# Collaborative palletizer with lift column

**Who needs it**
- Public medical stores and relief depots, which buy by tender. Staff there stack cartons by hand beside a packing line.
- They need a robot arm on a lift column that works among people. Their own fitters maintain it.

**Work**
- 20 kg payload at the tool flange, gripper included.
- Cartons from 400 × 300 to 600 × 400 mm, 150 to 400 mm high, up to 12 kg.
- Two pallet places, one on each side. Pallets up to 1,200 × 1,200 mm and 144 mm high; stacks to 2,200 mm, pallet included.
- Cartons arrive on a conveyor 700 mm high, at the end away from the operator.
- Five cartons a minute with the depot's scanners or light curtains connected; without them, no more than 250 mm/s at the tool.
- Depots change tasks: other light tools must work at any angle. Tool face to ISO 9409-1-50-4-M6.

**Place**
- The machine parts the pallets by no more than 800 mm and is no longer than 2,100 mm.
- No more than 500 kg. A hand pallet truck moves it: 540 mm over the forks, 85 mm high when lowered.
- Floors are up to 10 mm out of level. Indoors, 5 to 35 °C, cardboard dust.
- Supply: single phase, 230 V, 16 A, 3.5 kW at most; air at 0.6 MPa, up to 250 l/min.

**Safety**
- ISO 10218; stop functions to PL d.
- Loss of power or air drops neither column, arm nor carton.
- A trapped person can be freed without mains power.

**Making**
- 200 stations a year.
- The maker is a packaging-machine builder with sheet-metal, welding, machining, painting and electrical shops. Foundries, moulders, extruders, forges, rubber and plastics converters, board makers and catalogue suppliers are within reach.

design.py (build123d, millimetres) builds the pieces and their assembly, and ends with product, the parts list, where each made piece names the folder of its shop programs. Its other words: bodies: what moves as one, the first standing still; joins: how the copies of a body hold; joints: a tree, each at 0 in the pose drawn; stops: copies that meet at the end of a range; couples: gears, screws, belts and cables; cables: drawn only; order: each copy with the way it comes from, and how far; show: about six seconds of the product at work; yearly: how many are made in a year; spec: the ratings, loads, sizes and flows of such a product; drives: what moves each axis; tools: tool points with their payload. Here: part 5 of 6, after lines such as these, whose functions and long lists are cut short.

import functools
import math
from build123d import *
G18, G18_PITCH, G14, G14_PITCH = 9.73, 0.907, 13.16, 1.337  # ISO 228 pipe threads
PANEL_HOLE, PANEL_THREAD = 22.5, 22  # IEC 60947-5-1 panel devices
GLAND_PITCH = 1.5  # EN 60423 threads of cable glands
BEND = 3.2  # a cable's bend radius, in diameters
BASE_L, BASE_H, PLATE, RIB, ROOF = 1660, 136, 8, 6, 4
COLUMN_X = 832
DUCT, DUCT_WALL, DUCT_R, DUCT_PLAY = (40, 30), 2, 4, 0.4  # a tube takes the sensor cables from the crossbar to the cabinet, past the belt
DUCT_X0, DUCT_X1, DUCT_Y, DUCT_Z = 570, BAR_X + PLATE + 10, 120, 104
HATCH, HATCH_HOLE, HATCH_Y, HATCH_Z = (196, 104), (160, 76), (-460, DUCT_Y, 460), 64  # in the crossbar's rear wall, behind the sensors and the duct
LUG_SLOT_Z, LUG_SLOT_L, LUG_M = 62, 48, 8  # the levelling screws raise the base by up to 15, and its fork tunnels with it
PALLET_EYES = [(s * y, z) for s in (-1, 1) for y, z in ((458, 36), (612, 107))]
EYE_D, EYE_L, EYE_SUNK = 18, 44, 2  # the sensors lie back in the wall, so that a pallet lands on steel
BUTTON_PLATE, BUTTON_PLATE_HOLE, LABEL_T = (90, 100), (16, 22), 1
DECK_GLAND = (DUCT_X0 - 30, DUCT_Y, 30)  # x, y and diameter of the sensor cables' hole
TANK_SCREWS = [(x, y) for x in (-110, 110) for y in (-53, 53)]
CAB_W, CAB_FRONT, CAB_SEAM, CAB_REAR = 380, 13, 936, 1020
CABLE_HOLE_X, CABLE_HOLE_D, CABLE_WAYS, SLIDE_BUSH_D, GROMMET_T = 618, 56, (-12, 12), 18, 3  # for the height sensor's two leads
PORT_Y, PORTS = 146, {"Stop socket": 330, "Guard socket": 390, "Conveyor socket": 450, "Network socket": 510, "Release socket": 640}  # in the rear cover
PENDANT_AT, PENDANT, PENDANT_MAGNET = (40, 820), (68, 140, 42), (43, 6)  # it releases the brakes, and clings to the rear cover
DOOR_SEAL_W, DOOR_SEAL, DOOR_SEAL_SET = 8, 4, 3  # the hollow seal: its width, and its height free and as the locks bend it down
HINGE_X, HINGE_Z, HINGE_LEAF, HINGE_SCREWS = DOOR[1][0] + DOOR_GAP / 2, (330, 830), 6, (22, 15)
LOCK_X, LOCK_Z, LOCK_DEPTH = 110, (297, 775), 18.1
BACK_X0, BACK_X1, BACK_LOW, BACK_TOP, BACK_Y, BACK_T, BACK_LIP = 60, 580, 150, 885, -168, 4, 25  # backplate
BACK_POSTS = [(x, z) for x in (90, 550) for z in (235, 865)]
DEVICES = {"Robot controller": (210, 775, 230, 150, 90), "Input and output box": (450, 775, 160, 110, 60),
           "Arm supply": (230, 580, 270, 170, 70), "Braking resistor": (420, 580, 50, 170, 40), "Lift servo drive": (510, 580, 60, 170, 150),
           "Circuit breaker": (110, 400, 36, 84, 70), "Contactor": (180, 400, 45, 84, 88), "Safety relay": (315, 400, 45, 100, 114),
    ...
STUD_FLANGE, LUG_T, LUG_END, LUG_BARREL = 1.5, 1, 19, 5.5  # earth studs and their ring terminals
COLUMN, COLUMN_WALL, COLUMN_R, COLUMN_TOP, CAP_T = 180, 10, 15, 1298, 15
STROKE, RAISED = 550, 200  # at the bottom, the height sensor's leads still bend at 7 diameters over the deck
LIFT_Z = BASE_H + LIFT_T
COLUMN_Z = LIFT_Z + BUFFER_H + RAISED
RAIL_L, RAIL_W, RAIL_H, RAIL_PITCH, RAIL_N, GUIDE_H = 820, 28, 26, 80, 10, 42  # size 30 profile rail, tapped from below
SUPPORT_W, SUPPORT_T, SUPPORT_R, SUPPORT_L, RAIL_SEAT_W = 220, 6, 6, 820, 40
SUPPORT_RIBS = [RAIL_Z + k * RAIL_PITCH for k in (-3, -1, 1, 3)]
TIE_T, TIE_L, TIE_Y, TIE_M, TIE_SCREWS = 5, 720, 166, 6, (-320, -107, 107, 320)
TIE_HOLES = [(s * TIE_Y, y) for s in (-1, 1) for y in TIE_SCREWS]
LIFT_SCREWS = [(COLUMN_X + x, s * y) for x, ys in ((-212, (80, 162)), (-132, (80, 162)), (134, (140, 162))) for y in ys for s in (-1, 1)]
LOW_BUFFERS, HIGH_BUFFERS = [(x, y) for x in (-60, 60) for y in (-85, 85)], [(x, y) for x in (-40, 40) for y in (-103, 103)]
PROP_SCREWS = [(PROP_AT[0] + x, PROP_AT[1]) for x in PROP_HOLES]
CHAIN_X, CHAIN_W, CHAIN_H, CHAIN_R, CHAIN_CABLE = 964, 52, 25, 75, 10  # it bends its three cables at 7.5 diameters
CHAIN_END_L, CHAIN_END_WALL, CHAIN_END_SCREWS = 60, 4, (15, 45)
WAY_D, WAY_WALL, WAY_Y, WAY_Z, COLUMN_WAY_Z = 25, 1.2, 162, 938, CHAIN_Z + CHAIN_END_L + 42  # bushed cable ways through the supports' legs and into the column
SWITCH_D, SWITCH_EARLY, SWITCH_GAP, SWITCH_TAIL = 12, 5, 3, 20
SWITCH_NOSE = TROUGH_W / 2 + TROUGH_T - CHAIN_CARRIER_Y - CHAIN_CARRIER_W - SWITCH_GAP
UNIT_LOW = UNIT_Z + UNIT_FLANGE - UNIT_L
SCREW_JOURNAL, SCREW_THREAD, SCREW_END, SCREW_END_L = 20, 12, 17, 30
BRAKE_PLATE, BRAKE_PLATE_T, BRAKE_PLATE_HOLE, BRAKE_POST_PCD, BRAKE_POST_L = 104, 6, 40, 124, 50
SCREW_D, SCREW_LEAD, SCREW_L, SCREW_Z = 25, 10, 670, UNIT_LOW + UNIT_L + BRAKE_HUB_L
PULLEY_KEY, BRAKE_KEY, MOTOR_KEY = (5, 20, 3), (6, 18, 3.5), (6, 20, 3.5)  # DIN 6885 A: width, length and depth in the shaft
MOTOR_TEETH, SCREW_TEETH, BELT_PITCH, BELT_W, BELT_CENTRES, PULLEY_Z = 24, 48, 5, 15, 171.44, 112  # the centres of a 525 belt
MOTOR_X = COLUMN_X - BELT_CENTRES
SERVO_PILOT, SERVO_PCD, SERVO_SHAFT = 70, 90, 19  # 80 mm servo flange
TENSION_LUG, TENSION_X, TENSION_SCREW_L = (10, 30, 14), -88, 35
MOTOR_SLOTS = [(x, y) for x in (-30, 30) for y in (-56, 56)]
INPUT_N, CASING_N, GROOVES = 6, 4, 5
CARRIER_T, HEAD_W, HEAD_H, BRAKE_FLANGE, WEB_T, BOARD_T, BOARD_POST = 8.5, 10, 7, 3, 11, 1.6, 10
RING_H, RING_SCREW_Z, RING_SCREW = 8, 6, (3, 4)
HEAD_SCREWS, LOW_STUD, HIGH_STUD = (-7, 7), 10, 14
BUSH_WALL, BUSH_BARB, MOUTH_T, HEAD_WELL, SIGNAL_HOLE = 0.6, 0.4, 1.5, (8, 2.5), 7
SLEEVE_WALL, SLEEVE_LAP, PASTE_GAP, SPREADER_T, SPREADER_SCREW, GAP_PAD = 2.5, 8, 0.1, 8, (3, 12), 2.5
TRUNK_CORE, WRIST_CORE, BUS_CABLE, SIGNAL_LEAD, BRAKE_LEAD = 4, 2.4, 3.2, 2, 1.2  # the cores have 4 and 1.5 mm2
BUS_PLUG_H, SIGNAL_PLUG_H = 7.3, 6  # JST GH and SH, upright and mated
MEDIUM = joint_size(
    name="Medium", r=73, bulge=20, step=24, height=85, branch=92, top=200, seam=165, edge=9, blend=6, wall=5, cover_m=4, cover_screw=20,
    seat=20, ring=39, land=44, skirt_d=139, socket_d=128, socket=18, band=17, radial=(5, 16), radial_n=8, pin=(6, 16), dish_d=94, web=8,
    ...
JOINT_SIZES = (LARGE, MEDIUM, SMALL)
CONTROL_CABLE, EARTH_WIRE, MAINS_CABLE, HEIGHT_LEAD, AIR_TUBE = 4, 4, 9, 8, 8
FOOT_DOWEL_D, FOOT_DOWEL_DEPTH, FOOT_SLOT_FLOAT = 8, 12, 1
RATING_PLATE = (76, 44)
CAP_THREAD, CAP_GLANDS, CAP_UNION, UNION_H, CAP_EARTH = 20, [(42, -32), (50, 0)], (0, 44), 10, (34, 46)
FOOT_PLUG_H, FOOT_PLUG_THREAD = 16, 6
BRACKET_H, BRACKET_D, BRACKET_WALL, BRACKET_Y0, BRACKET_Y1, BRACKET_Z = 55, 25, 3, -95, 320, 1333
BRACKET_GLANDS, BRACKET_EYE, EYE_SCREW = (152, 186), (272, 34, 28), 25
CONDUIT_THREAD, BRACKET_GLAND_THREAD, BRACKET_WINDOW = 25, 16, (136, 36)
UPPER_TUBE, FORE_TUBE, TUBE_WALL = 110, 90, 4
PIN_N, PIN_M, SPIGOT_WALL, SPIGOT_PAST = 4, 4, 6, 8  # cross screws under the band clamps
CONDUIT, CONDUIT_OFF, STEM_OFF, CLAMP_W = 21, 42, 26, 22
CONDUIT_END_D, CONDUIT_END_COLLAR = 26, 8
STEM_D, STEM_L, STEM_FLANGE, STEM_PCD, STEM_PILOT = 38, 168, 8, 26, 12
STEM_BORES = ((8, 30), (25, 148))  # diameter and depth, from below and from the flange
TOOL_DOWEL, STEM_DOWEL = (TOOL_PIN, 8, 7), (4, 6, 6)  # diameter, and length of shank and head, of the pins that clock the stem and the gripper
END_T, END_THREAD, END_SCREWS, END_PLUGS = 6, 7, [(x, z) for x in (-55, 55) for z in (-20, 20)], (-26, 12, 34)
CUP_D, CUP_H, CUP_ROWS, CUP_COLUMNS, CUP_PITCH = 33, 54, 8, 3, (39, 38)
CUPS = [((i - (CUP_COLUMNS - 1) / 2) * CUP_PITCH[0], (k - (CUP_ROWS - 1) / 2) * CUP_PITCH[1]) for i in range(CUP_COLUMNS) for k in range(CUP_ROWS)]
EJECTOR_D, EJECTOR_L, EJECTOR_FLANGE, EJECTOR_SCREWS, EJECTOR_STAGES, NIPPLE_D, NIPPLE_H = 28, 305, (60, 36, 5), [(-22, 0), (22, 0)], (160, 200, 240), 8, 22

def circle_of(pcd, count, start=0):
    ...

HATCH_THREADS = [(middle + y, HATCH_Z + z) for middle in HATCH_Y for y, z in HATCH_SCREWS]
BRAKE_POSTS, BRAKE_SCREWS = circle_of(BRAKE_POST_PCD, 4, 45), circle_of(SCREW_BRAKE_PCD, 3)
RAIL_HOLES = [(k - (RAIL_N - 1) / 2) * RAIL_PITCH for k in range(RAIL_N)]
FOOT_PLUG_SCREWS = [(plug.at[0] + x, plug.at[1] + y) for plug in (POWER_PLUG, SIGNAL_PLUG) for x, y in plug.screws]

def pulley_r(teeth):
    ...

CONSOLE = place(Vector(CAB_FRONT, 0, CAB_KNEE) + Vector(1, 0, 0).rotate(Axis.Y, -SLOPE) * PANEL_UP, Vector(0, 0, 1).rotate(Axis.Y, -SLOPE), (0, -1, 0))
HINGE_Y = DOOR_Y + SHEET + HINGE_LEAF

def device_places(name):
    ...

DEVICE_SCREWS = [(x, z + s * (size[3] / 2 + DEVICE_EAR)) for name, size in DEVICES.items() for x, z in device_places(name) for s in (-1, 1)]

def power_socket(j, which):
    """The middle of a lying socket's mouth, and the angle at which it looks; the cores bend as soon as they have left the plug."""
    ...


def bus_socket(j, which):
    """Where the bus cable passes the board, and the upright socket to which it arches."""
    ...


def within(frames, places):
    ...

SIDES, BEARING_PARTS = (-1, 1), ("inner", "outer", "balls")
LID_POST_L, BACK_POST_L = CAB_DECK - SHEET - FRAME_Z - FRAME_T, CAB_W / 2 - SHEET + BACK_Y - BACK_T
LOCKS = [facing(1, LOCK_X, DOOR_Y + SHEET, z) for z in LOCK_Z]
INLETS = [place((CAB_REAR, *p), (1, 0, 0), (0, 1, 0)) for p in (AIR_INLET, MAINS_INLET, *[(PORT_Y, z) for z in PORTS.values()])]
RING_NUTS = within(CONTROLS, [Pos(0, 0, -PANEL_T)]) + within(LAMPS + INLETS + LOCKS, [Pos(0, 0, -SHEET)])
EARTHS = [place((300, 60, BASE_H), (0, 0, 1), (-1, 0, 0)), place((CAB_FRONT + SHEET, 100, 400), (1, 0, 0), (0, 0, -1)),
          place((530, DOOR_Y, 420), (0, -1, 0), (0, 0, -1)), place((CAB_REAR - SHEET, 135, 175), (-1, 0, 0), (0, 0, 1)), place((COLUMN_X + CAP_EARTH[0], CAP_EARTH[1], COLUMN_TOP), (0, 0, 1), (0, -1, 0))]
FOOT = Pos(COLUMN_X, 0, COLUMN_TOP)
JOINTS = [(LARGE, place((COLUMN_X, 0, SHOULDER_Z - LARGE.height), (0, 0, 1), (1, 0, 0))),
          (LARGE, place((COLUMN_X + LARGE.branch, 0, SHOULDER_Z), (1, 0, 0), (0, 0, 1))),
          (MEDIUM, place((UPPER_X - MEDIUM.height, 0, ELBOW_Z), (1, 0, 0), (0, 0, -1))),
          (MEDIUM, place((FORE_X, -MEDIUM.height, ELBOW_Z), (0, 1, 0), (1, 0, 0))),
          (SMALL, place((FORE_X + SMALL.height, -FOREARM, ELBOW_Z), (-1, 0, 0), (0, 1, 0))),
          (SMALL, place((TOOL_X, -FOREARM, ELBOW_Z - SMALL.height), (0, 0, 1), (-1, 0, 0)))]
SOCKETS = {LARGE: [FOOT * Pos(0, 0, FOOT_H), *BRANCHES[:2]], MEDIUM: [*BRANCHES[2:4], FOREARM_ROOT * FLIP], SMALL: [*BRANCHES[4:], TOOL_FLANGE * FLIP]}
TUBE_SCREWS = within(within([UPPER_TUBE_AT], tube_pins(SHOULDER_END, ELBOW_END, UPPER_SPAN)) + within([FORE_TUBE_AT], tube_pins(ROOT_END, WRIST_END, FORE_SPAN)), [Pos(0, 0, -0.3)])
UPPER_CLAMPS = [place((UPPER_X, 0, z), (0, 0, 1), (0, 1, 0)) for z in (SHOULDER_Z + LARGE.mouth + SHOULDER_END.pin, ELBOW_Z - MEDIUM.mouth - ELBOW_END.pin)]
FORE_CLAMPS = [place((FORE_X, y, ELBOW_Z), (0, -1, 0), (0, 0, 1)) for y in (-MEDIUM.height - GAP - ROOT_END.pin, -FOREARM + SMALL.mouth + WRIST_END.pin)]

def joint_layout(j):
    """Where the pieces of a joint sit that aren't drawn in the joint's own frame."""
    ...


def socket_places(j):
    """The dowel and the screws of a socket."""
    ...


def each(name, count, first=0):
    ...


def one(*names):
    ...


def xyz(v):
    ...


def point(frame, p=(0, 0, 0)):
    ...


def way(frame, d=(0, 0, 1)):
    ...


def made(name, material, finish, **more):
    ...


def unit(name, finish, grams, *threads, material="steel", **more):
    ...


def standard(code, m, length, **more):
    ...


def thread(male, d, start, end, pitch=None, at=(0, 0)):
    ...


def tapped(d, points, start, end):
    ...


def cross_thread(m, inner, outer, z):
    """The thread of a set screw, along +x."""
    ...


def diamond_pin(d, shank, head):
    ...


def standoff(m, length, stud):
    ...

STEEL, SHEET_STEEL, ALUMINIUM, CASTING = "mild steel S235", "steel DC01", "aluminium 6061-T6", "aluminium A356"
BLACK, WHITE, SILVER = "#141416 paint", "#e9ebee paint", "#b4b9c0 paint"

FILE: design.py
def joint_pieces(j):
    g, top = j.grams, j.input_z
    reducer = f"hollow strain wave reducer size {j.frame}, {j.ratio}:1, high torque, {j.rated} N m average, narrow flange, sealed, with crossed roller output bearing"
    motor = f"frameless servo motor {j.stator_d} x {j.stack}, 48 V, {j.torque} N m, wound for {j.rpm} rpm"
    brake = f"spring-applied brake 48 V, {j.brake_nm} N m"
    pieces = {
        "reducer": unit(reducer, "steel", g["reducer"][0], *tapped(j.casing_screw[0], circle_of(j.casing_pcd, CASING_N, 45), j.casing_z, j.casing_z - 9)),
        "reducer output": unit(reducer, "steel", g["reducer"][1], *tapped(j.out_screw[0], circle_of(j.out_pcd, j.out_n), j.out_z, j.out_z + j.out_screw[1] - j.web + 2)),
        "wave generator": unit(reducer, "steel", g["reducer"][2], *tapped(j.input_screw[0], circle_of(j.input_pcd, INPUT_N, 30), top, top - j.input_h + 0.6)),
        "stator": unit(motor, "blackened steel", g["motor"][0]), "winding head": unit(motor, "copper", g["motor"][1], material="copper"), "rotor": unit(motor, "steel", g["motor"][2]),
        "brake": unit(brake, "blackened steel", g["brake"][0]), "brake disc": unit(brake, "steel", g["brake"][1]),
        **{f"{name} bearing {part}": unit("thin section bearing {} x {} x {}, radial".format(*size), "steel", grams, material="bearing steel 100Cr6")
           for name, size, weights in (("rotor", j.bearing, g["bearing"]), ("tail", j.tail_bearing, g["tail"])) for part, grams in zip(BEARING_PARTS, weights)},
        "wave washer": unit(f"wave spring washer for a {j.bearing[1]} mm bearing", "blackened steel", 2, material="spring steel"),
        **{f"{name} encoder ring": unit(f"{kind} magnetic encoder ring {bore} x {j.ring_d} with hub", "dark grey plastic", round(share * g["ring"]), cross_thread(RING_SCREW[0], bore / 2, j.ring_d / 2 - 0.5, RING_SCREW_Z))
           for name, kind, bore, share in (("motor", "incremental", j.ring_bore, 0.8), ("joint", "absolute", j.tube[0], 1.2))},
        "motor ring screw": standard("ISO4026", *RING_SCREW), "spreader screw": standard("ISO10642", *SPREADER_SCREW),
        # Its soft tip spares the thin tube, over which the tail bearing must slide
        "joint ring screw": unit("set screw M{} x {} with nylon tip".format(*RING_SCREW), "blackened steel", 0.2, thread(True, RING_SCREW[0], 0, -RING_SCREW[1])),
        "gap pad": unit("self-adhesive thermal gap pad {} x {} x {}, 6 W/mK".format(*j.spreader, GAP_PAD), "#7fa6c9 rubber", round(math.prod(j.spreader) * GAP_PAD * 0.003), material="silicone"),
        "socket dowel": unit("pull dowel DIN 7979 D {} x {}, hardened and ground".format(*j.pin), "steel", round(j.pin[0] ** 2 * j.pin[1] * 0.0053, 1)),
        "read head": unit("magnetic encoder read head 3.3 V", "black plastic", 3, *tapped(2.5, [(0, y) for y in HEAD_SCREWS], 0, HEAD_H), material="PA6"),
        "carrier post": standoff(j.post_m, j.post, LOW_STUD), "board post": standoff(j.post_m, BOARD_POST, HIGH_STUD),
        **{f"{name} bush": unit(f"slit rubber cable bush for a {d:g} mm hole", "black rubber", round(d / 40, 1), material="rubber NBR") for name, d in (("signal", SIGNAL_HOLE), ("tube", j.mouth_d))},
        "seal band": unit(f"flat rubber seal band {2 * j.band_r:g} x {j.band}", "#9ea3a8 rubber", j.band, material="rubber NBR"),
        "cover screw": standard("ISO4762", j.cover_m, j.cover_screw), "flange screw": standard("ISO4762", *j.flange_screw), "output screw": standard("ISO4762", *j.out_screw),
        "shaft screw": standard("ISO4762", *j.input_screw), "casing screw": standard("ISO4762", *j.casing_screw), "head screw": standard("ISO4762", 2.5, 14),
        "board screw": standard("ISO4762", j.post_m, 8), "socket screw": standard("ISO10642", *j.radial), "output dowel": diamond_pin(*j.out_dowel)}
    pieces = {f"{j.name} {name}": piece for name, piece in pieces.items()}
    for name, material, finish in (("housing", CASTING, SILVER), ("cover", CASTING, SILVER), ("cover gasket", "rubber NBR", "dark grey rubber"), ("wear ring", "acetal (POM)", "dark grey plastic"),
                                   ("output flange", ALUMINIUM, "aluminium"), ("output tube", ALUMINIUM, "aluminium"), ("rotor shaft", "alloy steel 42CrMo4", "steel"),
                                   ("motor casing", ALUMINIUM, "aluminium"), ("encoder carrier", ALUMINIUM, "aluminium"), ("heat spreader", ALUMINIUM, "aluminium"), ("drive board", "FR4", "green")):
        pieces |= made(f"{j.name} {name}", material, finish)
    return pieces


def panel_unit(name, finish, grams, length=18):
    return unit(name, finish, grams, thread(True, PANEL_THREAD, 0, -length, 1.5), material="PA6")

DEVICE_UNITS = {"Robot controller": ("robot controller 24 V 40 W with Ethernet, EtherCAT, terminated CAN port and two-channel safety monitor", 2400),
                "Input and output box": ("input and output box 24 V, 32 inputs and 32 outputs", 700),
                "Arm supply": ("enclosed power supply 230 V to 48 V 3000 W", 4000), "Braking resistor": ("braking chopper with resistor 48 V 200 W", 600),
                "Lift servo drive": ("servo drive 230 V 750 W with safe torque off, dynamic brake and 24 V brake output", 1400), "Circuit breaker": ("two-pole circuit breaker 230 V 16 A with 30 mA earth leakage trip", 240),
                "Contactor": ("contactor 230 V 18 A, coil 24 V", 490), "Arm contactor": ("DC contactor 48 V 80 A with mirror contact, coil 24 V", 430),
                "Safety relay": ("configurable safety relay 24 V with six two-channel inputs and six contacts, PL d", 420),
                "Control supply": ("power supply 230 V to 24 V 240 W", 900), "Terminal block": ("terminal strip 24 V, 18 ways, with a 2 A fuse in each feed and a changeover relay for the lift's brakes", 220),
                "Filter regulator": ("air filter regulator G1/4, 0.6 MPa, with pressure switch and non-return valve", 460), "Solenoid valve": ("3/2 solenoid valve G1/4, normally open, 1000 l/min, 24 V 3 W", 220),
                "Arm terminals": ("terminal block with a 48 V DC circuit breaker 32 A, and a 1 A fuse in each enable line", 220),
                "Release battery": ("uninterruptible supply 24 V 3 A with built-in battery, charger and protection", 510), "Release converter": ("DC converter 24 V to 48 V 60 W, short-circuit proof", 350)}
RAIL_UNIT, SCREW_UNIT = f"profile rail size 30 x {RAIL_L}, tapped from below, with two flange blocks", f"ball screw {SCREW_D} x {SCREW_LEAD} with flanged nut, ends machined"
SUPPORT_UNIT, SERVO_UNIT = "FK20 support unit with two angular contact bearings", "servo motor 80 mm, 230 V 750 W, 2.4 N m, with brake and encoder"
HINGE_UNIT, LOCK_UNIT, LAMP_UNIT = "cabinet hinge 50 x 62, 180 degrees", "quarter-turn cabinet lock with square insert", "dome signal lamp 24 V 2 W"
ISOLATOR_UNIT, BRAKE_UNIT = "main switch handle, red on yellow", f"spring-applied brake 24 V 18 W, 5 N m, hub {SCREW_JOURNAL} with keyway"

PIECES = {
    "Lug bolt": standard("ISO4017", LUG_M, 16, finish="zinc steel"), "Levelling screw": standard("ISO4026", 8, 30),
    "Pallet sensor": unit("photoelectric sensor M18 with lock nut and M12 plug, 24 V", "black plastic", 45, thread(True, EYE_D, -EYE_SUNK, -PLATE, 1), material="brass"),
    "Button plate": unit("blank legend plate {} x {}".format(*BUTTON_PLATE), "#2a2c30 paint", 24, material="aluminium"), "Rating plate": unit("blank rating plate {} x {}".format(*RATING_PLATE), "aluminium", 9, material="aluminium"),
    "Air reservoir": unit("air reservoir 2 l, 1.6 MPa, with feet and push-in ports", "stainless steel", 1700), "Reservoir screw": standard("ISO4762", 6, 10), "Prop screw": standard("ISO4762", 6, 10),
    "Pallet button": unit("lit push button M18, 24 V", "stainless steel", 30, thread(True, EYE_D, 0, -30, 1)),
    "Lift screw": standard("ISO4762", 8, 25), "Lower tab screw": standard("ISO7380", 10, 25), "Upper tab screw": standard("ISO7380", 10, 25), "Tie screw": standard("ISO4762", TIE_M, 12),
    "Rail": unit(RAIL_UNIT, "steel", 3750, *tapped(8, [(0, y) for y in RAIL_HOLES], 0, 15)), "Guide block": unit(RAIL_UNIT, "steel", 1090),
    "Rail screw": standard("ISO4762", 8, 20), "Block screw": standard("ISO4762", 8, 25), "Nut screw": standard("ISO4762", 6, 25),
    "Ball screw": unit(SCREW_UNIT, "steel", 2600, thread(True, SCREW_JOURNAL, UNIT_LOW - SCREW_Z, UNIT_LOW - SCREW_Z - SCREW_THREAD, 1)), "Ball nut": unit(SCREW_UNIT, "steel", 560),
    "Support unit": unit(SUPPORT_UNIT, "blackened steel", 920), "Support unit inner": unit(SUPPORT_UNIT, "steel", 230), "Support unit screw": standard("ISO4762", 6, 50),
    "Screw brake": unit(BRAKE_UNIT, "blackened steel", 480), "Screw brake hub": unit(BRAKE_UNIT, "steel", 130), "Brake screw": standard("ISO4762", 4, 25),
    "Brake post": standoff(6, BRAKE_POST_L, 10), "Brake plate screw": standard("ISO4762", 6, 12),
    "Lock nut": unit("self-locking bearing nut M20 x 1", "blackened steel", 38, thread(False, SCREW_JOURNAL, 0, -11, 1)),
    "Lift motor": unit(SERVO_UNIT, "black paint", 3300), "Lift motor shaft": unit(SERVO_UNIT, "steel", 180), "Lift motor screw": standard("ISO4762", 5, 16),
    "Motor plate screw": standard("ISO4762", 6, 16), "Lid post": standoff(5, LID_POST_L, 8), "Lid screw": standard("ISO7380", 5, 8, finish="zinc steel"),
    **{name: unit(f"timing pulley HTD 5M, {teeth} teeth, bore {bore} with keyway", "aluminium", grams, cross_thread(4, bore / 2, pulley_r(teeth), BELT_W / 2 + 3), material="aluminium")
       for name, teeth, bore, grams in (("Screw pulley", SCREW_TEETH, SCREW_END, 235), ("Motor pulley", MOTOR_TEETH, SERVO_SHAFT, 60))},
    **{name: unit(f"parallel key DIN 6885 A {width} x {width} x {length}", "steel", width - 1) for name, (width, length, _) in (("Pulley key", PULLEY_KEY), ("Brake key", BRAKE_KEY))},
    "Pulley set screw": standard("ISO4026", 4, 6), "Belt": unit("timing belt HTD 525-5M-15", "black rubber", 28, material="rubber CR"),
    "Buffer": unit("rubber buffer 20 x 15 with M6 stud", "black rubber", 12, thread(True, 6, 0, -10), material="rubber NR"),
    "End switch": unit("inductive switch M12 with lock nut, range 4 mm, 24 V", "brass", 20, thread(True, SWITCH_D, 0, -SWITCH_NOSE, 1), material="brass"),
    "Tension screw": standard("ISO4026", 6, TENSION_SCREW_L), "Tension nut": {"bought": "ISO4032 M6"}, "Belt hatch screw": standard("ISO7380", 5, 8), "Sensor hatch screw": standard("ISO7380", 5, 8),
    "Chain end": unit(f"energy chain {CHAIN_W} x {CHAIN_H}, R {CHAIN_R}, 540 long, with end links and strain relief combs", "black plastic", 160, *tapped(5, [(0, y) for y in CHAIN_END_SCREWS], 0, CHAIN_END_WALL), material="PA6-GF30"),
    "Chain end screw": standard("ISO7380", 5, 8), "Chain carrier screw": standard("ISO4762", 6, 12),
    **{name: unit(f"rubber cable bush for a {WAY_D} mm hole in a {wall} mm wall", "black rubber", 2, material="rubber EPDM") for name, wall in (("Support bush", SUPPORT_T), ("Column bush", COLUMN_WALL))},
    **{name: panel_unit(f"{kind}, for a 22 mm hole", "black plastic", 30, 10) for name, kind in zip(PORTS, (
        "M12 socket, 8 poles, with bridging plug", "M12 socket, 12 poles, with bridging plug", "M12 socket, 12 pins, with cap", "RJ45 socket with cap", "M16 socket IEC 61076-2-106, 12 poles, 60 V 3 A, with plug"))},
    "Release pendant": unit("hand pendant with seven-way selector, hold-to-run button and 4 m coiled lead, 48 V 1 A", "#e8b80e plastic", 440, thread(False, 4, 0, 8), material="ABS"),
    "Pendant magnet": unit("pot magnet {} x {} with M4 stud, 100 N".format(*PENDANT_MAGNET), "blackened steel", 40, thread(True, 4, PENDANT_MAGNET[1], PENDANT_MAGNET[1] + 6)),
    "Cabinet screw": standard("ISO7380", 6, 10, finish="zinc steel"), "Device screw": standard("ISO4762", 4, 6), "Console screw": standard("ISO4762", 4, 6), "Panel screw": standard("ISO4762", 4, 8),
    "Hinge fixed leaf": unit(HINGE_UNIT, "black paint", 75, material="zinc"), "Hinge door leaf": unit(HINGE_UNIT, "black paint", 58, material="zinc"),
    "Hinge screw": standard("ISO10642", 4, 20), "Hinge nut": {"bought": "ISO10511 M4"},
    "Door seal": unit(f"self-adhesive hollow sponge seal, D profile {DOOR_SEAL_W} x {DOOR_SEAL}", "black rubber", 25, material="foam"),
    "Lock housing": unit(LOCK_UNIT, "chrome", 40, thread(True, PANEL_THREAD, 0, -16, 1.5), material="zinc"),
    "Lock barrel": unit(LOCK_UNIT, "chrome", 14, thread(False, 5, -LOCK_DEPTH - 2.9, 9 - LOCK_DEPTH), material="zinc"),
    "Lock tongue": unit("cabinet lock tongue 46", "zinc steel", 30), "Tongue screw": standard("ISO7380", 5, 10),
    "Touchscreen": unit("panel touchscreen 12.1 inch, 24 V 20 W", "#1b1d21 plastic", 2100, material="ABS"),
    "Emergency stop": panel_unit("emergency stop 22 mm, two break contacts, 24 V", "#c8161d plastic", 55), "Push button": panel_unit("push button 22 mm, 24 V", "stainless steel", 35),
    "Selector": panel_unit("selector switch 22 mm, 24 V", "black plastic", 40), "Lamp base": panel_unit(LAMP_UNIT, "black plastic", 50), "Lamp dome": unit(LAMP_UNIT, "#d5dcf0 plastic", 12, material="PC"),
    "Ring nut": unit("panel nut M22 x 1.5", "black plastic", 3, thread(False, PANEL_THREAD, 0, -5, 1.5), material="PA6"),
    "Isolator plate": panel_unit(ISOLATOR_UNIT, "#e8b80e plastic", 35, 14), "Isolator knob": unit(ISOLATOR_UNIT, "#b3161b plastic", 25, material="PA6"),
    "Isolator switch": unit("load break switch 230 V 25 A", "dark grey plastic", 140, thread(False, PANEL_THREAD, 0, -14, 1.5), material="PA6"),
    "Filter fan": unit("filter fan 148, 24 V 6 W", "#c9cdd0 plastic", 420, material="ABS"), "Outlet filter": unit("outlet filter 148", "#c9cdd0 plastic", 170, material="ABS"),
    "Air inlet": panel_unit("bulkhead elbow for 10 mm air tube", "#9aa7b4 plastic", 45, 16), "Mains inlet": panel_unit("mains inlet socket with plug, three poles, 230 V 16 A", "black plastic", 40, 10),
    "Duct bush": unit("slit rubber cable bush for a {} x {} tube".format(*DUCT), "black rubber", 14, material="rubber EPDM"),
    "Deck grommet": unit(f"rubber grommet for six cables in a {DECK_GLAND[2]} mm hole", "black rubber", 11, material="rubber EPDM"),
    "Grommet": unit(f"rubber membrane grommet with two ways for a {CABLE_HOLE_D} mm hole", "black rubber", 14, material="rubber EPDM"),
    "Slide bush": unit(f"snap-in cable guide bush {HEIGHT_LEAD + 3} with bell mouths", "black plastic", 3, material="acetal (POM)"),
    "Earth bar": unit("earth bar, 8 ways", "brass", 150, material="brass"), "Cable clamp": unit(f"twin cable clamp {HEIGHT_LEAD} with rubber liner", "black plastic", 60, material="PP"),
    "Earth stud": unit("earthing stud M6 x 10 with contact flange, for stud welding", "copper", 3, thread(True, 6, STUD_FLANGE, 10)), "Earth nut": {"bought": "ISO4032 M6"},
    "Earth lug": unit("toothed ring terminal 2.5 mm2, M6", "tin", 2, material="copper"),
    "Backplate post": unit(f"weld standoff M6 x {BACK_POST_L:g}", "copper", 12, thread(False, 6, BACK_POST_L, BACK_POST_L - 10)), "Post screw": standard("ISO4762", 6, 12),
    **{name: unit(bought, "#8d949b paint", grams) for name, (bought, grams) in DEVICE_UNITS.items()},
    "Foot bolt": standard("ISO4762", 12, 45), "Foot dowel": {"bought": f"ISO2338 {FOOT_DOWEL_D}x20"}, "Bracket screw": standard("ISO4762", 6, 12),
    "Conduit gland": unit("conduit gland M25", "black plastic", 12, thread(True, CONDUIT_THREAD, 0, -10, 1.5), material="PA6"),
    "Bracket gland": unit("cable gland M16 with strain relief", "black plastic", 7, thread(True, BRACKET_GLAND_THREAD, 0, -6, GLAND_PITCH), material="PA6"), "Bracket cover screw": standard("ISO7380", 3, 5, finish="zinc steel"),
    "Cap gland": unit("cable gland M20 with strain relief", "black plastic", 10, thread(True, CAP_THREAD, 0, -10, 1.5), material="PA6"), "Foot plug screw": standard("ISO4762", 3, 20),
    "Power plug": unit("keyed two-pole power connector SB50, both halves, 48 V 50 A", "#2a56b8 plastic", 60, material="PC V0"),
    "Signal plug": unit("keyed and latched plug and socket, 18 poles at 3 mm, 48 V 2 A", "black plastic", 14, material="PA6 V0"),
    "Air union": unit(f"push-in bulkhead union M20, {CHAIN_CABLE} to {AIR_TUBE}", "brass", 45, thread(True, CAP_THREAD, 0, -10, 1.5), material="brass"),
    "Stem plug": unit(f"ribbed rubber plug {STEM_BORES[0][0]}", "black rubber", 0.6, material="rubber EPDM"),
    "Bracket plug": unit(f"ribbed tube plug {BRACKET_H} x {BRACKET_D}", "black plastic", 9, material="LDPE"),
    "Height sensor": unit("laser distance sensor 24 V with supply and network leads", "#b9bcb0 plastic", 60, *tapped(4, [(s * EYE_SCREW, 0) for s in SIDES], 0, -8), material="ABS"), "Height sensor screw": standard("ISO7380", 4, 8),
    "Forearm seal band": unit(f"flat rubber seal band {2 * MEDIUM.band_r:g} x {MEDIUM.band}, black", "black rubber", MEDIUM.band, material="rubber NBR"), "Tube screw": standard("ISO10642", PIN_M, 10),
    **{f"{link} band": unit(f"worm drive band clamp {d}", "stainless steel", d // 2, material="stainless steel 304", flexible=True) for link, d in (("Upper arm", UPPER_TUBE), ("Forearm", FORE_TUBE))},
    "Stem band": unit(f"polyamide ratchet band clamp {STEM_D}", "black plastic", 4, material="PA6", flexible=True),
    **{f"{link} holder": unit(f"{kind} for a {d} mm band", "black plastic", 24, material="PA6") for link, kind, d in (
        ("Upper arm", f"ribbed conduit clamp {CONDUIT} with screw", UPPER_TUBE), ("Forearm", f"sliding conduit guide {CONDUIT} with bell mouths", FORE_TUBE), ("Stem", f"conduit clamp {CONDUIT_END_D} with screw", STEM_D))},
    "Conduit end": unit(f"conduit end sleeve {CONDUIT} with locking ribs, collar and strain relief", "black plastic", 18, material="PA6"),
    "Tool dowel": diamond_pin(*TOOL_DOWEL), "Stem dowel": diamond_pin(*STEM_DOWEL),
    "Tool screw": standard("ISO4762", 6, 16), "Stem screw": standard("ISO4762", 6, 20), "Manifold screw": standard("ISO4762", 5, 20),
    "End screw": standard("ISO10642", 4, 12, finish="zinc steel"), "Port plug": standard("ISO4026", 6, 6, finish="zinc steel"),
    "Suction cup": unit(f"bellows suction cup {CUP_D} with G1/8 fitting, sealing ring and self-closing valve", "#0b62c4 rubber", 19, thread(True, G18, 0, 5, G18_PITCH), material="silicone"),
    "Ejector": unit("plug-in three-stage vacuum ejector with non-return flaps, silencer and sealing rings, 360 Nl/min from 105 Nl/min at 0.6 MPa", "black plastic", 130, material="PA6-GF30"),
    "Ejector nipple": unit(f"push-in nipple G1/4 for {AIR_TUBE} mm tube, with stem and sealing rings", "stainless steel", 14, thread(True, G14, 0, -7, G14_PITCH), material="aluminium"), "Ejector screw": standard("ISO4762", 4, 10),
    "Vent valve": unit("2/2 vacuum release valve G1/4, normally closed, 6 mm, with sealing ring, 24 V 4 W", "black plastic", 60, thread(True, G14, 0, -7, G14_PITCH), material="aluminium"),
    "Vacuum switch": unit("vacuum switch G1/8 with sealing ring, 24 V", "stainless steel", 15, thread(True, G18, 0, -6, G18_PITCH))}
for names, material, finish in (
        (("Deck", "Stem side", "Stem end", "Front rib", "Cross rib", "Belt rib", "Crossbar front", "Crossbar rear", "Crossbar end", "Tunnel roof", "Belt guard", "Foot lug", "Jack block", "Lift plate", "Rail support",
          "Motor plate", "Brake plate", "Support tab", "Support rib", "Tie plate", "Top frame", "Column", "Column cap", "Nut plate", "Head bracket", "Bracket cover",
          "Cable duct", "Sensor hatch", "Belt hatch", "Tension lug", "Chain trough", "Chain carrier", "Column prop"), STEEL, BLACK),
        (("Vent side", "Door side", "Cabinet front", "Cabinet deck", "Rear cover", "Rear lid", "Door frame", "Door", "Door stiffener"), SHEET_STEEL, WHITE),
        (("Backplate",), "aluminium 5052-H32", "aluminium"), (("Column wiper",), "felt", "dark grey felt"), (("End gasket", "Console gasket"), "rubber NBR", "black rubber"),
        (("Unit spacer",), STEEL, "blackened steel"), (("Console panel", "End cover", "Exhaust cover"), ALUMINIUM, "#2a2c30 paint"), (("Arm foot", "Tool flange"), ALUMINIUM, SILVER), (("Tool stem", "Cross plate"), ALUMINIUM, "aluminium"),
        (("Manifold",), "aluminium 6063-T6", "aluminium"), (("Shoulder adapter", "Elbow adapter", "Wrist adapter", "Forearm root", "Upper arm tube", "Forearm tube"), ALUMINIUM, BLACK)):
    for name in names:
        PIECES |= made(name, material, finish)
for size in JOINT_SIZES:
    PIECES |= joint_pieces(size)

# ---------------------------------------------------------------- bodies, joints and drives
LINKS = ("column", "shoulder", "upper arm", "elbow", "forearm", "wrist", "tool")
# Name, range, speed in degrees a second, and the link that carries the joint's housing. The base's range ends over the console; the elbow's is 160 each way from the stretched arm.
# The forearm roll, though lightly loaded, runs no faster than the elbow, which has the same motor
AXES = (("base", [-90, 270], 120, "shoulder"), ("shoulder", [-90, 90], 120, "upper arm"), ("elbow", [-250, 70], 120, "upper arm"),
        ("forearm roll", [-180, 180], 120, "elbow"), ("wrist pitch", [-180, 180], 180, "forearm"), ("tool roll", [-360, 360], 234, "wrist"))
CASE_SIDE = ("housing", "cover", "cover gasket", "cover screw", "reducer", "flange screw", "stator", "winding head", "motor casing", "casing screw", "rotor bearing outer", "rotor bearing balls", "wave washer",
             "brake", "carrier post", "encoder carrier", "tail bearing outer", "tail bearing balls", "read head", "head screw", "board post", "signal bush", "heat spreader", "spreader screw", "gap pad",
             "drive board", "board screw")
OUTPUT_SIDE = ("reducer output", "output flange", "output screw", "output dowel", "output tube", "tube bush", "tail bearing inner", "joint encoder ring", "joint ring screw", "wear ring")
ROTOR_SIDE = ("wave generator", "rotor shaft", "shaft screw", "rotor", "rotor bearing inner", "brake disc", "motor encoder ring", "motor ring screw")
SOCKET_LINKS = ("column", "shoulder", "upper arm", "upper arm", "elbow", "forearm", "forearm", "wrist", "tool")
SPIGOTS = (*each("Large output flange", 2), "Shoulder adapter-1", "Elbow adapter-1", *each("Medium output flange", 2), "Wrist adapter-1", *each("Small output flange", 2))


def of_joint(k, *names):
    """The copies of these pieces in joint k, counted from 0 at the base."""
    j = JOINTS[k][0]
    counts = [len(joint_layout(j).get(name, [0])) for name in names]
    return [copy for name, count in zip(names, counts) for copy in each(f"{j.name} {name}", count, k % 2 * count)]


def of_socket(k):
    """The dowel, the screws and the band of socket k, counted from 0 at the foot."""
    j = JOINT_SIZES[k // 3]
    return f"{j.name} socket dowel-{k % 3 + 1}", each(f"{j.name} socket screw", j.radial_n, k % 3 * j.radial_n), "Forearm seal band-1" if k == 5 else f"{j.name} seal band-{k % 3 + 1}"


BODIES = {
    "frame": [],
    "column": [*one("Column", "Column cap", "Nut plate", "Ball nut", "Arm foot", "Rating plate", "Conduit gland", "Head bracket", "Bracket cover", "Height sensor"), *each("Nut screw", 6), *each("Guide block", 4), *each("Block screw", 16),
               *each("Foot bolt", 4), *each("Foot dowel", 2), *each("Bracket screw", 2), *each("Bracket plug", 2), *each("Height sensor screw", 2), *each("Bracket gland", 2), *each("Bracket cover screw", 4),
               *one("Chain carrier", "Chain end", "Column bush", "Air union", "Power plug", "Signal plug"), *each("Chain carrier screw", 2), *each("Chain end screw", 2), *each("Cap gland", 2), *each("Foot plug screw", 4),
               "Earth stud-5", "Earth lug-5", "Earth nut-5"],
    "shoulder": [],
    "upper arm": [*one("Shoulder adapter", "Upper arm tube", "Elbow adapter"), *each("Tube screw", 2 * PIN_N), *each("Upper arm band", 2), *each("Upper arm holder", 2)],
    "elbow": [],
    "forearm": [*one("Forearm root", "Forearm tube", "Wrist adapter"), *each("Tube screw", 2 * PIN_N, 2 * PIN_N), *each("Forearm band", 2), *each("Forearm holder", 2)],
    "wrist": [],
    "tool": [*one("Tool flange", "Tool stem", "Tool dowel", "Stem dowel", "Stem plug", "Cross plate", "Conduit end"), *each("Tool screw", 4), *each("Stem screw", 4), *each("Stem band", 2), *each("Stem holder", 2), *each("Manifold", 2),
             *each("Manifold screw", 8), *each("End gasket", 4), *each("End cover", 2), *each("Exhaust cover", 2), *each("End screw", 16), *each("Port plug", 6), *each("Suction cup", 2 * len(CUPS)), *each("Ejector", 2), *each("Vent valve", 2),
             *each("Vacuum switch", 2), *each("Ejector screw", 4), *each("Ejector nipple", 2)],
    "lift screw": one("Ball screw", "Support unit inner", "Lock nut", "Brake key", "Screw brake hub", "Pulley key", "Screw pulley", "Pulley set screw"),
    "lift rotor": [*one("Lift motor shaft", "Motor pulley"), "Pulley set screw-2"],
    "door": ["Door-1", *each("Door stiffener", 2), *each("Hinge door leaf", 2), *each("Hinge screw", 4), *each("Hinge nut", 4), *each("Lock housing", 2), *each("Ring nut", 2, len(RING_NUTS) - 2),
             "Earth stud-3", "Earth lug-3", "Earth nut-3"],
    **{f"{name} lock": [f"{piece}-{k + 1}" for piece in ("Lock barrel", "Lock tongue", "Tongue screw")] for k, name in enumerate(("lower", "upper"))}}
for k, link in enumerate(SOCKET_LINKS):
    dowel, screws, band = of_socket(k)
    BODIES[link] += [dowel, *screws, band]

UPWARD = [0, 0, 1]
MOVES = [
    {"name": "lift", "type": "slide", "on": "frame", "moves": "column", "at": [COLUMN_X, 0, COLUMN_Z], "axis": UPWARD, "range": [-RAISED, STROKE - RAISED]},
    {"name": "lift screw", "type": "hinge", "on": "frame", "moves": "lift screw", "at": [COLUMN_X, 0, LIFT_Z], "axis": UPWARD},
    {"name": "lift rotor", "type": "hinge", "on": "frame", "moves": "lift rotor", "at": [MOTOR_X, 0, LIFT_Z], "axis": UPWARD},
    {"name": "door", "type": "hinge", "on": "frame", "moves": "door", "at": [HINGE_X, HINGE_Y, HINGE_Z[0]], "axis": [0, 0, -1], "range": [0, 180], "after": {"lower lock": 90, "upper lock": 90}, "holds_by": "hand"},
    *[{"name": f"{name} lock", "type": "hinge", "on": "door", "moves": f"{name} lock", "at": xyz(at.position), "axis": way(at), "range": [0, 90], "holds_by": [f"Lock housing-{k + 1}", f"Lock barrel-{k + 1}"]}
      for k, (name, at) in enumerate(zip(("lower", "upper"), LOCKS))]]
COUPLES = [{"follows": "lift screw", "drive": "lift", "ratio": -360 / SCREW_LEAD, "between": ["Ball screw-1", "Ball nut-1"], "unit": True},
           {"follows": "lift rotor", "drive": "lift screw", "between": ["Motor pulley-1", "Screw pulley-1"], "belt": "Belt-1"}]
DRIVES = [{"joint": "lift", "by": one("Lift motor", "Lift motor shaft"), "rated": 2500, "peak": 7000, "speed": 100, "brake": True}]
RIBS = ["Front rib-1", "Belt rib-1", "Cross rib-1", "Cross rib-2"]
JOINS = [
    *[["Deck-1", copy, "weld"] for copy in (*each("Stem side", 2), *RIBS, *each("Crossbar end", 2), *one("Stem end", "Crossbar front", "Crossbar rear"))],
    *[[side, copy, "weld"] for side in each("Stem side", 2) for copy in (*RIBS, *one("Stem end", "Crossbar front"))],
    *[[end, copy, "weld"] for end in each("Crossbar end", 2) for copy in one("Crossbar front", "Crossbar rear")],
    *[[f"Tunnel roof-{k // 2 + 1}", rib, "weld"] for k, rib in enumerate(RIBS)], *[["Belt guard-1", rib, "weld"] for rib in RIBS[1:3]],
    *[[f"Jack block-{k + 1}", "Stem end-1" if k < 2 else "Crossbar rear-1", "weld"] for k in range(4)],
    *[[f"Support tab-{k + 1}", f"Rail support-{k // 2 + 1}", "weld"] for k in range(4)],
    *[[rib, f"Rail support-{k // len(SUPPORT_RIBS) + 1}", "weld"] for k, rib in enumerate(each("Support rib", 2 * len(SUPPORT_RIBS)))],
    *[[key, "Ball screw-1", "press"] for key in one("Pulley key", "Brake key")], ["Column cap-1", "Column-1", "weld"], ["Nut plate-1", "Column-1", "weld"], ["Column wiper-1", "Top frame-1", "glue"],
    *[[f"Button plate-{k}", f"Crossbar end-{k}", "glue"] for k in (1, 2)], ["Rating plate-1", "Arm foot-1", "glue"], *[[bush, "Grommet-1", "snap"] for bush in each("Slide bush", 2)],
    *[[of_socket(k)[0], spigot, "press"] for k, spigot in enumerate(SPIGOTS)],
    *[["Cable duct-1", copy, "weld"] for copy in (*RIBS[1:], "Crossbar front-1")], ["Duct bush-1", "Cable duct-1", "press"], ["Tension lug-1", "Motor plate-1", "weld"], ["Pendant magnet-1", "Rear cover-1", "magnet"],
    *[[bush, f"Rail support-{k % 2 + 1}", "snap"] for k, bush in enumerate(each("Support bush", 4))], *[["Conduit end-1", holder, "clamp"] for holder in each("Stem holder", 2)],
    *[[side, copy, "weld"] for side in one("Vent side", "Door side") for copy in one("Cabinet front", "Cabinet deck")],
    ["Cabinet front-1", "Cabinet deck-1", "weld"], ["Door frame-1", "Door side-1", "weld"], ["Rear lid-1", "Rear cover-1", "weld"], ["Door seal-1", "Door frame-1", "glue"],
    *[[copy, "Door-1", "weld"] for copy in each("Door stiffener", 2)],
    ["Filter fan-1", "Vent side-1", "snap"], ["Outlet filter-1", "Cabinet front-1", "snap"], ["Grommet-1", "Cabinet deck-1", "snap"], ["Deck grommet-1", "Deck-1", "snap"],
    ["Column bush-1", "Column-1", "snap"], ["Stem plug-1", "Tool stem-1", "press"], *[[copy, "Vent side-1", "weld"] for copy in each("Backplate post", len(BACK_POSTS))],
    *[[stud, copy, "weld"] for stud, copy in zip(each("Earth stud", len(EARTHS)), one("Deck", "Cabinet front", "Door", "Rear cover", "Column cap"))],
    *[[copy, "Head bracket-1", "press"] for copy in each("Bracket plug", 2)], *[[copy, "Column cap-1", "press"] for copy in each("Foot dowel", 2)], *[[dowel, "Tool stem-1", "press"] for dowel in one("Tool dowel", "Stem dowel")],
    *[[f"{adapter}-1", f"{tube} tube-1", "glue"] for adapter, tube in (("Shoulder adapter", "Upper arm"), ("Elbow adapter", "Upper arm"), ("Forearm root", "Forearm"), ("Wrist adapter", "Forearm"))],
    *[[f"{link} band-{k}", copy, "clamp"] for link, tube in (("Upper arm", "Upper arm tube"), ("Forearm", "Forearm tube"), ("Stem", "Tool stem")) for k in (1, 2) for copy in (f"{tube}-1", f"{link} holder-{k}")]]
for k, ((j, at), (name, span, speed, case)) in enumerate(zip(JOINTS, AXES)):
    inboard, outboard = LINKS[k:k + 2]
    axis = [abs(c) for c in way(at)]
    BODIES[case] += of_joint(k, *CASE_SIDE)
    BODIES[inboard if case == outboard else outboard] += of_joint(k, *OUTPUT_SIDE)
    BODIES[f"{name} rotor"] = of_joint(k, *ROTOR_SIDE)
    MOVES += [{"name": name, "type": "hinge", "on": inboard, "moves": outboard, "at": xyz(at.position), "axis": axis, "range": span},
              {"name": f"{name} rotor", "type": "hinge", "on": case, "moves": f"{name} rotor", "at": xyz(point(at, (0, 0, j.web_z))), "axis": axis}]
    COUPLES.append({"follows": f"{name} rotor", "drive": name, "ratio": j.ratio if case == outboard else -j.ratio, "between": of_joint(k, "wave generator", "reducer output"), "unit": True})
    DRIVES.append({"joint": name, "by": of_joint(k, "stator", "rotor"), "rated": j.rated, "peak": j.peak, "speed": speed, "brake": True})
    JOINS += [[*of_joint(k, a, b), how] for a, b, how in (
        ("rotor", "rotor shaft", "glue"), ("stator", "motor casing", "glue"), ("output tube", "output flange", "glue"), ("gap pad", "heat spreader", "glue"),
        ("rotor bearing inner", "rotor shaft", "press"), ("tail bearing outer", "encoder carrier", "glue"), ("output dowel", "output flange", "press"), ("tube bush", "output flange", "snap"))]
    JOINS += [[bush, *of_joint(k, "encoder carrier"), "snap"] for bush in of_joint(k, "signal bush")]


# ---------------------------------------------------------------- order of assembly
def put(names, source=None, travel=40, **more):
    return {"put": [names] if isinstance(names, str) else names, **({"from": list(source), "travel": travel} if source else {}), **more}


def built(name, steps, source=None, travel=40):
    """A group that is built aside, and the step that brings it in."""
    return [{"group": name, "steps": steps}, put(f"@{name}", source, travel)]


def one_by_one(names, places, travel=30):
    """Each copy comes in along its own axis."""
    return [put(name, way(at), travel) for name, at in zip(names, places)]


def dowelled(k):
    """The dowel is pressed into its spigot before socket k slides over it."""
    j = JOINT_SIZES[k // 3]
    return put(of_socket(k)[0], way(SOCKETS[j][k % 3] * socket_places(j)[0][0]), 30)


def closed_socket(k):
    # The band is stretched over the joint, rolled aside for the screws and rolled back
    (_, screws, band), j = of_socket(k), JOINT_SIZES[k // 3]
    return [*one_by_one(screws, within([SOCKETS[j][k % 3]], socket_places(j)[1])), put(band, in_place="opened")]


def joint_steps(k):
    j, at = JOINTS[k]
    name, back, front = AXES[k][0], way(at), way(at, (0, 0, -1))

    def step(source, travel, *names):
        return put(of_joint(k, *names), source, travel)
    heads, screws = of_joint(k, "read head"), of_joint(k, "head screw")
    casing = [step(None, 0, "motor casing"), step(front, 80, "wave washer"), step(front, 80, *[f"rotor bearing {part}" for part in BEARING_PARTS]), step(front, 80, "stator", "winding head")]
    carrier = [step(None, 0, "encoder carrier"), step(back, 20, *[f"tail bearing {part}" for part in BEARING_PARTS]), put(heads[0], front, 50), put(screws[:2], back, 20), put(heads[1], back, 20), put(screws[2:], front, 60),
               step(back, 20, "signal bush")]
    drive = [step(None, 0, "reducer", "reducer output", "wave generator"), step(back, 20, "rotor shaft"), step(back, 110, "shaft screw"), step(back, 110, "rotor"),
             *built(f"{name} motor", casing, back, 120), step(back, 100, "casing screw"), step(back, 50, "brake", "brake disc"), step(back, 50, "carrier post"), step(back, 20, "motor encoder ring"),
             step(way(at, (1, 0, 0)), 15, "motor ring screw"), *built(f"{name} encoders", carrier, back, 50), step(back, 20, "board post")]
    output = [step(None, 0, "output flange"), step(back, 20, "output dowel"), step(back, 20, "output tube"), step(front, 30, "tube bush")]
    return [step(None, 0, "housing"), *built(f"{name} drive", drive, front, 210), step(front, 40, "flange screw"), *built(f"{name} output", output, front, 210),
            step(front, 30, "output screw"), step(back, 40, "joint encoder ring"), step(way(at, (-1, 0, 0)), 15, "joint ring screw"), step(back, 40, "heat spreader"), step(back, 40, "spreader screw"),
            step(back, 40, "gap pad"), step(back, 40, "drive board"), step(back, 30, "board screw"), step(front, 40, "wear ring"), dowelled(SPIGOTS.index(*of_joint(k, "output flange")))]


def covered(k):
    """A cover goes on when the joint's cables are threaded and plugged."""
    return [put(of_joint(k, name), way(JOINTS[k][1]), travel) for name, travel in (("cover gasket", 50), ("cover", 60), ("cover screw", 50))]


def joint_onto(k, source):
    return built(f"{AXES[k][0]} joint", joint_steps(k), source, 40)


def link_steps(first, tube, last, source, screws):
    return [put(f"{tube}-1"), put(f"{first}-1", [-c for c in source], 100), put(f"{last}-1", source, 100), *one_by_one(each("Tube screw", 2 * PIN_N, screws), TUBE_SCREWS[screws:], 20),
            *[dowelled(SPIGOTS.index(end)) for end in one(first, last) if end in SPIGOTS]]


def clamp_steps(link, places):
    return [put(each(f"{link} band", 2), in_place="opened"), put(each(f"{link} holder", 2), way(places[0], (1, 0, 0)), 30)]


def stem_clamp_steps():
    return [put(each("Stem band", 2), in_place="opened"), *built("conduit end", [put("Conduit end-1"), put(each("Stem holder", 2), UPWARD, 80)], NEAR, 30)]


def earthing(k):
    return [put(f"Earth {piece}-{k + 1}", way(EARTHS[k]), 20) for piece in ("stud", "lug", "nut")]


LEFT, RIGHT, NEAR, FAR, DOWNWARD = [-1, 0, 0], [1, 0, 0], [0, -1, 0], [0, 1, 0], [0, 0, -1]
OUTWARD = (NEAR, FAR)
BASE_STEPS = [
    put("Deck-1"), put(RIBS + one("Stem end", "Crossbar front"), DOWNWARD, 130), put("Cable duct-1", RIGHT, DUCT_X1 - DUCT_X0), put("Crossbar rear-1", DOWNWARD, 130),
    put(each("Tunnel roof", 2) + ["Belt guard-1"], DOWNWARD, 90),
    put(each("Stem side", 2) + each("Crossbar end", 2), DOWNWARD, 130),
    *[step for k, out in enumerate((LEFT, RIGHT)) for step in (put(each("Jack block", 2, 2 * k), out), put(each("Foot lug", 2, 2 * k), out), put(each("Lug bolt", 8, 8 * k), out))],
    *earthing(0), put("Deck grommet-1", UPWARD, 15), put(each("Levelling screw", 4), UPWARD), put(each("Pallet sensor", len(PALLET_EYES)), RIGHT, 20),
    *[put(f"{name}-{k + 1}", out) for k, out in enumerate(OUTWARD) for name in ("Button plate", "Pallet button")], put("Air reservoir-1", UPWARD), put(each("Reservoir screw", len(TANK_SCREWS)), UPWARD, 110),
    put("Column prop-1", UPWARD), put(each("Prop screw", len(PROP_SCREWS)), UPWARD, 50),
    put("Duct bush-1", RIGHT, 20), put(each("Sensor hatch", len(HATCH_Y)), RIGHT), put(each("Sensor hatch screw", len(HATCH_THREADS)), RIGHT)]
LIFT_FOOT_STEPS = [
    put("Lift plate-1"), put("Unit spacer-1", UPWARD), put(one("Support unit", "Support unit inner"), UPWARD), put(each("Support unit screw", 4), UPWARD, 70), put(each("Buffer", len(LOW_BUFFERS)), UPWARD), put(each("Brake post", len(BRAKE_POSTS)), UPWARD),
    put("Brake plate-1", UPWARD), put(each("Brake plate screw", len(BRAKE_POSTS)), UPWARD), put(one("Screw brake", "Screw brake hub"), UPWARD), put(each("Brake screw", len(BRAKE_SCREWS)), UPWARD)]

LIFT_STEPS = [
    put("Column-1"), put("Nut plate-1", DOWNWARD, 120), put("Column cap-1", UPWARD), *earthing(4), put(one("Ball screw", "Ball nut"), DOWNWARD, 540), put(each("Nut screw", 6), DOWNWARD, 110), put("Brake key-1", LEFT, 10),
    *[step for k, out in enumerate(OUTWARD) for step in (
        put([f"Rail-{k + 1}", *each("Guide block", 2, 2 * k)], out), put(each("Block screw", 8, 8 * k), out),
        *built(f"rail support {k + 1}", [put(f"Rail support-{k + 1}"), put(each("Support tab", 2, 2 * k) + each("Support rib", len(SUPPORT_RIBS), k * len(SUPPORT_RIBS)), out, 60)], out),
        put(each("Rail screw", RAIL_N, k * RAIL_N), out, 70))],
    *built("lift foot", LIFT_FOOT_STEPS, DOWNWARD, 150), put(each("Lower tab screw", 6), DOWNWARD),
    put("Lock nut-1", DOWNWARD, 50), put("Pulley key-1", LEFT, 10), put("Screw pulley-1", DOWNWARD), put("Pulley set screw-1", RIGHT),
    *built("lift drive", [put("Motor plate-1"), put("Tension lug-1", DOWNWARD), put(one("Lift motor", "Lift motor shaft"), UPWARD, 50), put(each("Lift motor screw", 4), UPWARD, 170), put("Motor pulley-1", DOWNWARD),
                          put("Pulley set screw-2", RIGHT)], UPWARD, 60),
    # The belt is laid over the pulleys while the motor's plate is slid toward the screw
    put("Belt-1", in_place="wound"), *built("tensioner", [put("Tension screw-1"), put("Tension nut-1", RIGHT)], LEFT), put(each("Motor plate screw", len(MOTOR_SLOTS)), UPWARD),
    put("Belt hatch-1", path=[[0, 0, 20], [-8, 0, 0], [0, 0, 160], [-300, 0, 0]]), put("Belt hatch-2", path=[[0, 0, 20], [150, 0, 0]]),
    *[put(each("Belt hatch screw", 2, 2 * k), path=[[0, 0, 20], [300 * s, 0, 0]]) for k, s in enumerate(SIDES)],
    put("Column bush-1", RIGHT, 20), put("Chain carrier-1", RIGHT), put(each("Chain carrier screw", 2), RIGHT, 70), put("Chain end-1", RIGHT, 70), put(each("Chain end screw", 2), NEAR),
    put("Tie plate-1", UPWARD, TIE_L), *built("chain trough", [put("Chain trough-1"), put("Chain end-2", LEFT, 70), put(each("Chain end screw", 2, 2), NEAR)], RIGHT, 70),
    *[put(each(name, count, k * count), out, travel) for k, out in enumerate((LEFT, RIGHT)) for name, count, travel in (("Tie screw", len(TIE_HOLES), 60), ("Support bush", 2, 20))],
    *built("lift head", [put("Top frame-1"), put(each("Buffer", len(HIGH_BUFFERS), len(LOW_BUFFERS)), DOWNWARD)], UPWARD, 350), put(each("Upper tab screw", 6), UPWARD),
    put(each("Lid post", 2), UPWARD), put("Column wiper-1", UPWARD, 330)]
INWARD = way(CONSOLE, (0, 0, -1))
DOOR_STEPS = [put("Door-1"), put(each("Door stiffener", 2), NEAR), *earthing(2), put(each("Hinge fixed leaf", 2) + each("Hinge door leaf", 2), FAR), put(each("Hinge screw", 4), FAR), put(each("Hinge nut", 4), NEAR),
              put(each("Lock housing", 2) + each("Lock barrel", 2), FAR), put(each("Ring nut", 2, len(RING_NUTS) - 2), NEAR)]
ELECTRICS_STEPS = [put("Backplate-1"), put([copy for name in DEVICES for copy in each(name, len(device_places(name)))], FAR), put(each("Device screw", len(DEVICE_SCREWS)), FAR)]
CABINET_STEPS = [
    put("Cabinet front-1"), put("Cabinet deck-1", RIGHT), put("Vent side-1", NEAR), put(each("Backplate post", len(BACK_POSTS)), FAR),
    *built("door side", [put("Door side-1"), put("Door frame-1", NEAR)], FAR), *earthing(1), put("Door seal-1", FAR),
    put("Console gasket-1", way(CONSOLE)), put("Console panel-1", way(CONSOLE)), put("Touchscreen-1", INWARD), put(each("Panel screw", 4) + each("Console screw", 4), INWARD, 15),
    put(["Emergency stop-1", *each("Push button", 3), "Selector-1"], way(CONSOLE), 50), put(each("Ring nut", 5), INWARD, 45),
    put(each("Lamp base", 2) + each("Lamp dome", 2), UPWARD, 50), put(each("Ring nut", 2, 5), DOWNWARD, 45), put(one("Isolator plate", "Isolator knob"), LEFT), put("Isolator switch-1", RIGHT),
    put("Filter fan-1", NEAR, 70), put("Outlet filter-1", LEFT), put("Grommet-1", UPWARD, 10), put(each("Slide bush", 2), UPWARD, 20),
    *built("electrics", ELECTRICS_STEPS, DOWNWARD, BACK_TOP - BASE_H + 10), put(each("Post screw", len(BACK_POSTS)), FAR, CAB_W),
    *built("door", DOOR_STEPS, FAR, 60), put(each("Hinge screw", 4, 4), FAR), put(each("Hinge nut", 4, 4), NEAR), put(each("Lock tongue", 2), NEAR), put(each("Tongue screw", 2), NEAR)]
REAR_STEPS = [put("Rear cover-1"), put("Rear lid-1", UPWARD), *earthing(3), put(one("Air inlet", "Mains inlet", *PORTS), RIGHT), put(each("Ring nut", len(INLETS), 7), LEFT, 20),
              *built("pendant", [put("Release pendant-1"), put("Pendant magnet-1", LEFT)], RIGHT)]
BRACKET_STEPS = [put("Head bracket-1"), put(each("Bracket gland", 2), DOWNWARD), *[put(f"Bracket plug-{k + 1}", out) for k, out in enumerate(OUTWARD)],
                 *built("height sensor", [put("Bracket cover-1"), put("Height sensor-1", RIGHT), put(each("Height sensor screw", 2), LEFT)], LEFT), put(each("Bracket cover screw", 4), LEFT)]
GRIPPER_STEPS = [
    put("Cross plate-1"), put(each("Manifold", 2), DOWNWARD), put(each("Manifold screw", 8), UPWARD),
    *[step for k, (out, cover) in enumerate(zip(OUTWARD, ("End cover", "Exhaust cover"))) for step in (
        put([f"End gasket-{end + 1}" for end in (k, k + 2)], out), put(each(cover, 2), out), put([copy for end in (k, k + 2) for copy in each("End screw", 4, 4 * end)], out))],
    put(each("Port plug", 2 * len(END_PLUGS)), NEAR), put(each("Ejector", 2), FAR, EJECTOR_L + 5), put(each("Ejector screw", 4), FAR),
    put(each("Suction cup", 2 * len(CUPS)), DOWNWARD), put(each("Ejector nipple", 2) + each("Vent valve", 2) + each("Vacuum switch", 2), UPWARD)]
# Base, rail supports, column, cabinet, door and rear cover are welded and coated before anything is screwed to them; each is one group with its fittings here
ORDER = [
    *built("base", BASE_STEPS), *built("lift", LIFT_STEPS, UPWARD), put(each("Lift screw", len(LIFT_SCREWS)), UPWARD, 1200), put(each("End switch", 2), FAR),
    *built("cabinet", CABINET_STEPS, UPWARD, 1200), *built("rear cover", REAR_STEPS, RIGHT, 100), put(each("Cabinet screw", 8) + each("Lid screw", 2), UPWARD),
    put([*each("Cap gland", 2), *one("Air union", "Power plug", "Signal plug")], UPWARD), put(each("Foot plug screw", len(FOOT_PLUG_SCREWS)), UPWARD),
    put(each("Foot dowel", 2), UPWARD), put("Arm foot-1", UPWARD), put(each("Foot bolt", 4), UPWARD, 50), put("Rating plate-1", NEAR), put("Conduit gland-1", FAR),
    *built("head bracket", BRACKET_STEPS, LEFT), put(each("Bracket screw", 2), LEFT),
    *joint_onto(0, UPWARD), *closed_socket(0), *joint_onto(1, RIGHT), *closed_socket(1),
    *built("upper arm tube", link_steps("Shoulder adapter", "Upper arm tube", "Elbow adapter", UPWARD, 0), UPWARD), *closed_socket(2),
    *joint_onto(2, UPWARD), *closed_socket(3), *joint_onto(3, LEFT), *closed_socket(4),
    *built("forearm tube", link_steps("Forearm root", "Forearm tube", "Wrist adapter", NEAR, 2 * PIN_N), NEAR), *closed_socket(5),
    *joint_onto(4, NEAR), *closed_socket(6), *joint_onto(5, RIGHT), *closed_socket(7), put("Tool flange-1", DOWNWARD), *closed_socket(8),
    *[step for k in range(len(JOINTS)) for step in covered(k)],
    *built("stem", [put("Tool stem-1"), put("Tool dowel-1", UPWARD), put(one("Stem dowel", "Stem plug"), DOWNWARD)], DOWNWARD), put(each("Tool screw", 4), DOWNWARD, 200), *built("gripper", GRIPPER_STEPS, DOWNWARD), put(each("Stem screw", 4), DOWNWARD, 150),
    *clamp_steps("Upper arm", UPPER_CLAMPS), *clamp_steps("Forearm", FORE_CLAMPS), *stem_clamp_steps()]


# ---------------------------------------------------------------- cables
def on(body, points, frame=Pos()):
    return [(body, point(frame, p)) for p in points]


def cable(d, finish, corners):
    """A cable through (body, point) corners, each rounded to its bend radius, or to the one that follows the point."""
    stops = []
    for k, (body, p, *wide) in enumerate(corners):
        before, after = ((corners[i + 1][1] - corners[i][1]).normalized() for i in (max(k - 1, 0), min(k, len(corners) - 2)))
        angle = before.get_angle(after)
        if angle < 10:
            arc = [(p, (before + after).normalized())]
        else:
            r, steps, normal = wide[0] if wide else BEND * d, math.ceil(angle / 31), Axis((0, 0, 0), before.cross(after))
            start, inward = p - before * r * math.tan(math.radians(angle / 2)), normal.direction.cross(before) * r
            arc = [(start + inward - inward.rotate(normal, angle * i / steps), before.rotate(normal, angle * i / steps)) for i in range(steps + 1)]
        stops += [(body, q, heading) for q, heading in arc if not stops or (q - stops[-1][1]).length > 1]
    return {"d": d, "finish": finish, "through": [[body, xyz(q), xyz(heading)] for body, q, heading in stops]}


def hose(d, finish, points):
    """A hose that swings freely through (body, point) places, and keeps the direction that follows a point."""
    chords = [(b[1] - a[1]).normalized() for a, b in zip(points, points[1:])]
    headings = [held[0] if held else before + after for (_, _, *held), before, after in zip(points, [chords[0], *chords], [*chords, chords[-1]])]
    return {"d": d, "finish": finish, "through": [[body, xyz(p), xyz(heading.normalized())] for (body, p, *_), heading in zip(points, headings)]}


def lying_lead(j, socket, across):
    """From the mouth of a socket that lies on the board to the corner at which a core turns down; across counts pitches from its middle."""
    (plug, core), (mouth, angle) = getattr(j, f"{socket}_plug"), power_socket(j, socket)
    return [tuple(Vector(mouth) + Vector(out, across * plug.pitch, j.board_z + BOARD_T + plug.height / 2).rotate(Axis.Z, angle)) for out in (0, plug.reach + BEND * core)]


def arched_lead(j, edge, socket, plug_h, d):
    """From an upright socket over to the corner at which its cable turns down."""
    board = j.board_z + BOARD_T
    return [(*socket, board), *[(*p, board + plug_h + BEND * d) for p in (socket, edge)]]


def plugged(j, socket, pole):
    """The end of the 48 V core of this pole, or with pole 0 of the bus cable."""
    return lying_lead(j, socket, pole * getattr(j, f"{socket}_plug")[0].plus / 2) if pole else arched_lead(j, *bus_socket(j, socket), BUS_PLUG_H, BUS_CABLE)


def tube_leg(k, pole):
    """From a plug through the board's hole and down the output tube."""
    j, at = JOINTS[k]
    end = plugged(j, "tube", pole)
    return on(AXES[k][3], [*end, (*end[-1][:2], j.input_z)], at)


def branch_leg(k, pole, toward):
    """From a plug over the board's edge, and down beside the motor to the corner from which it runs along the branch toward a point."""
    j, at = JOINTS[k]
    _, y, z = point(at.inverse(), toward)
    return on(AXES[k][3], [*plugged(j, "branch", pole), (j.down_r, y, z)], at)


def from_plug(plug, x, end, d, rise):
    """From one end of a plug in the foot, x off its middle, to the corner above it at which the cable turns away."""
    x, y = plug.at[0] + x, plug.at[1] + end * plug.l / 2
    return on("column", [(x, y, FOOT_PLUG_H / 2), *[(x, y + end * BEND * d, z) for z in (FOOT_PLUG_H / 2, rise)]], FOOT)
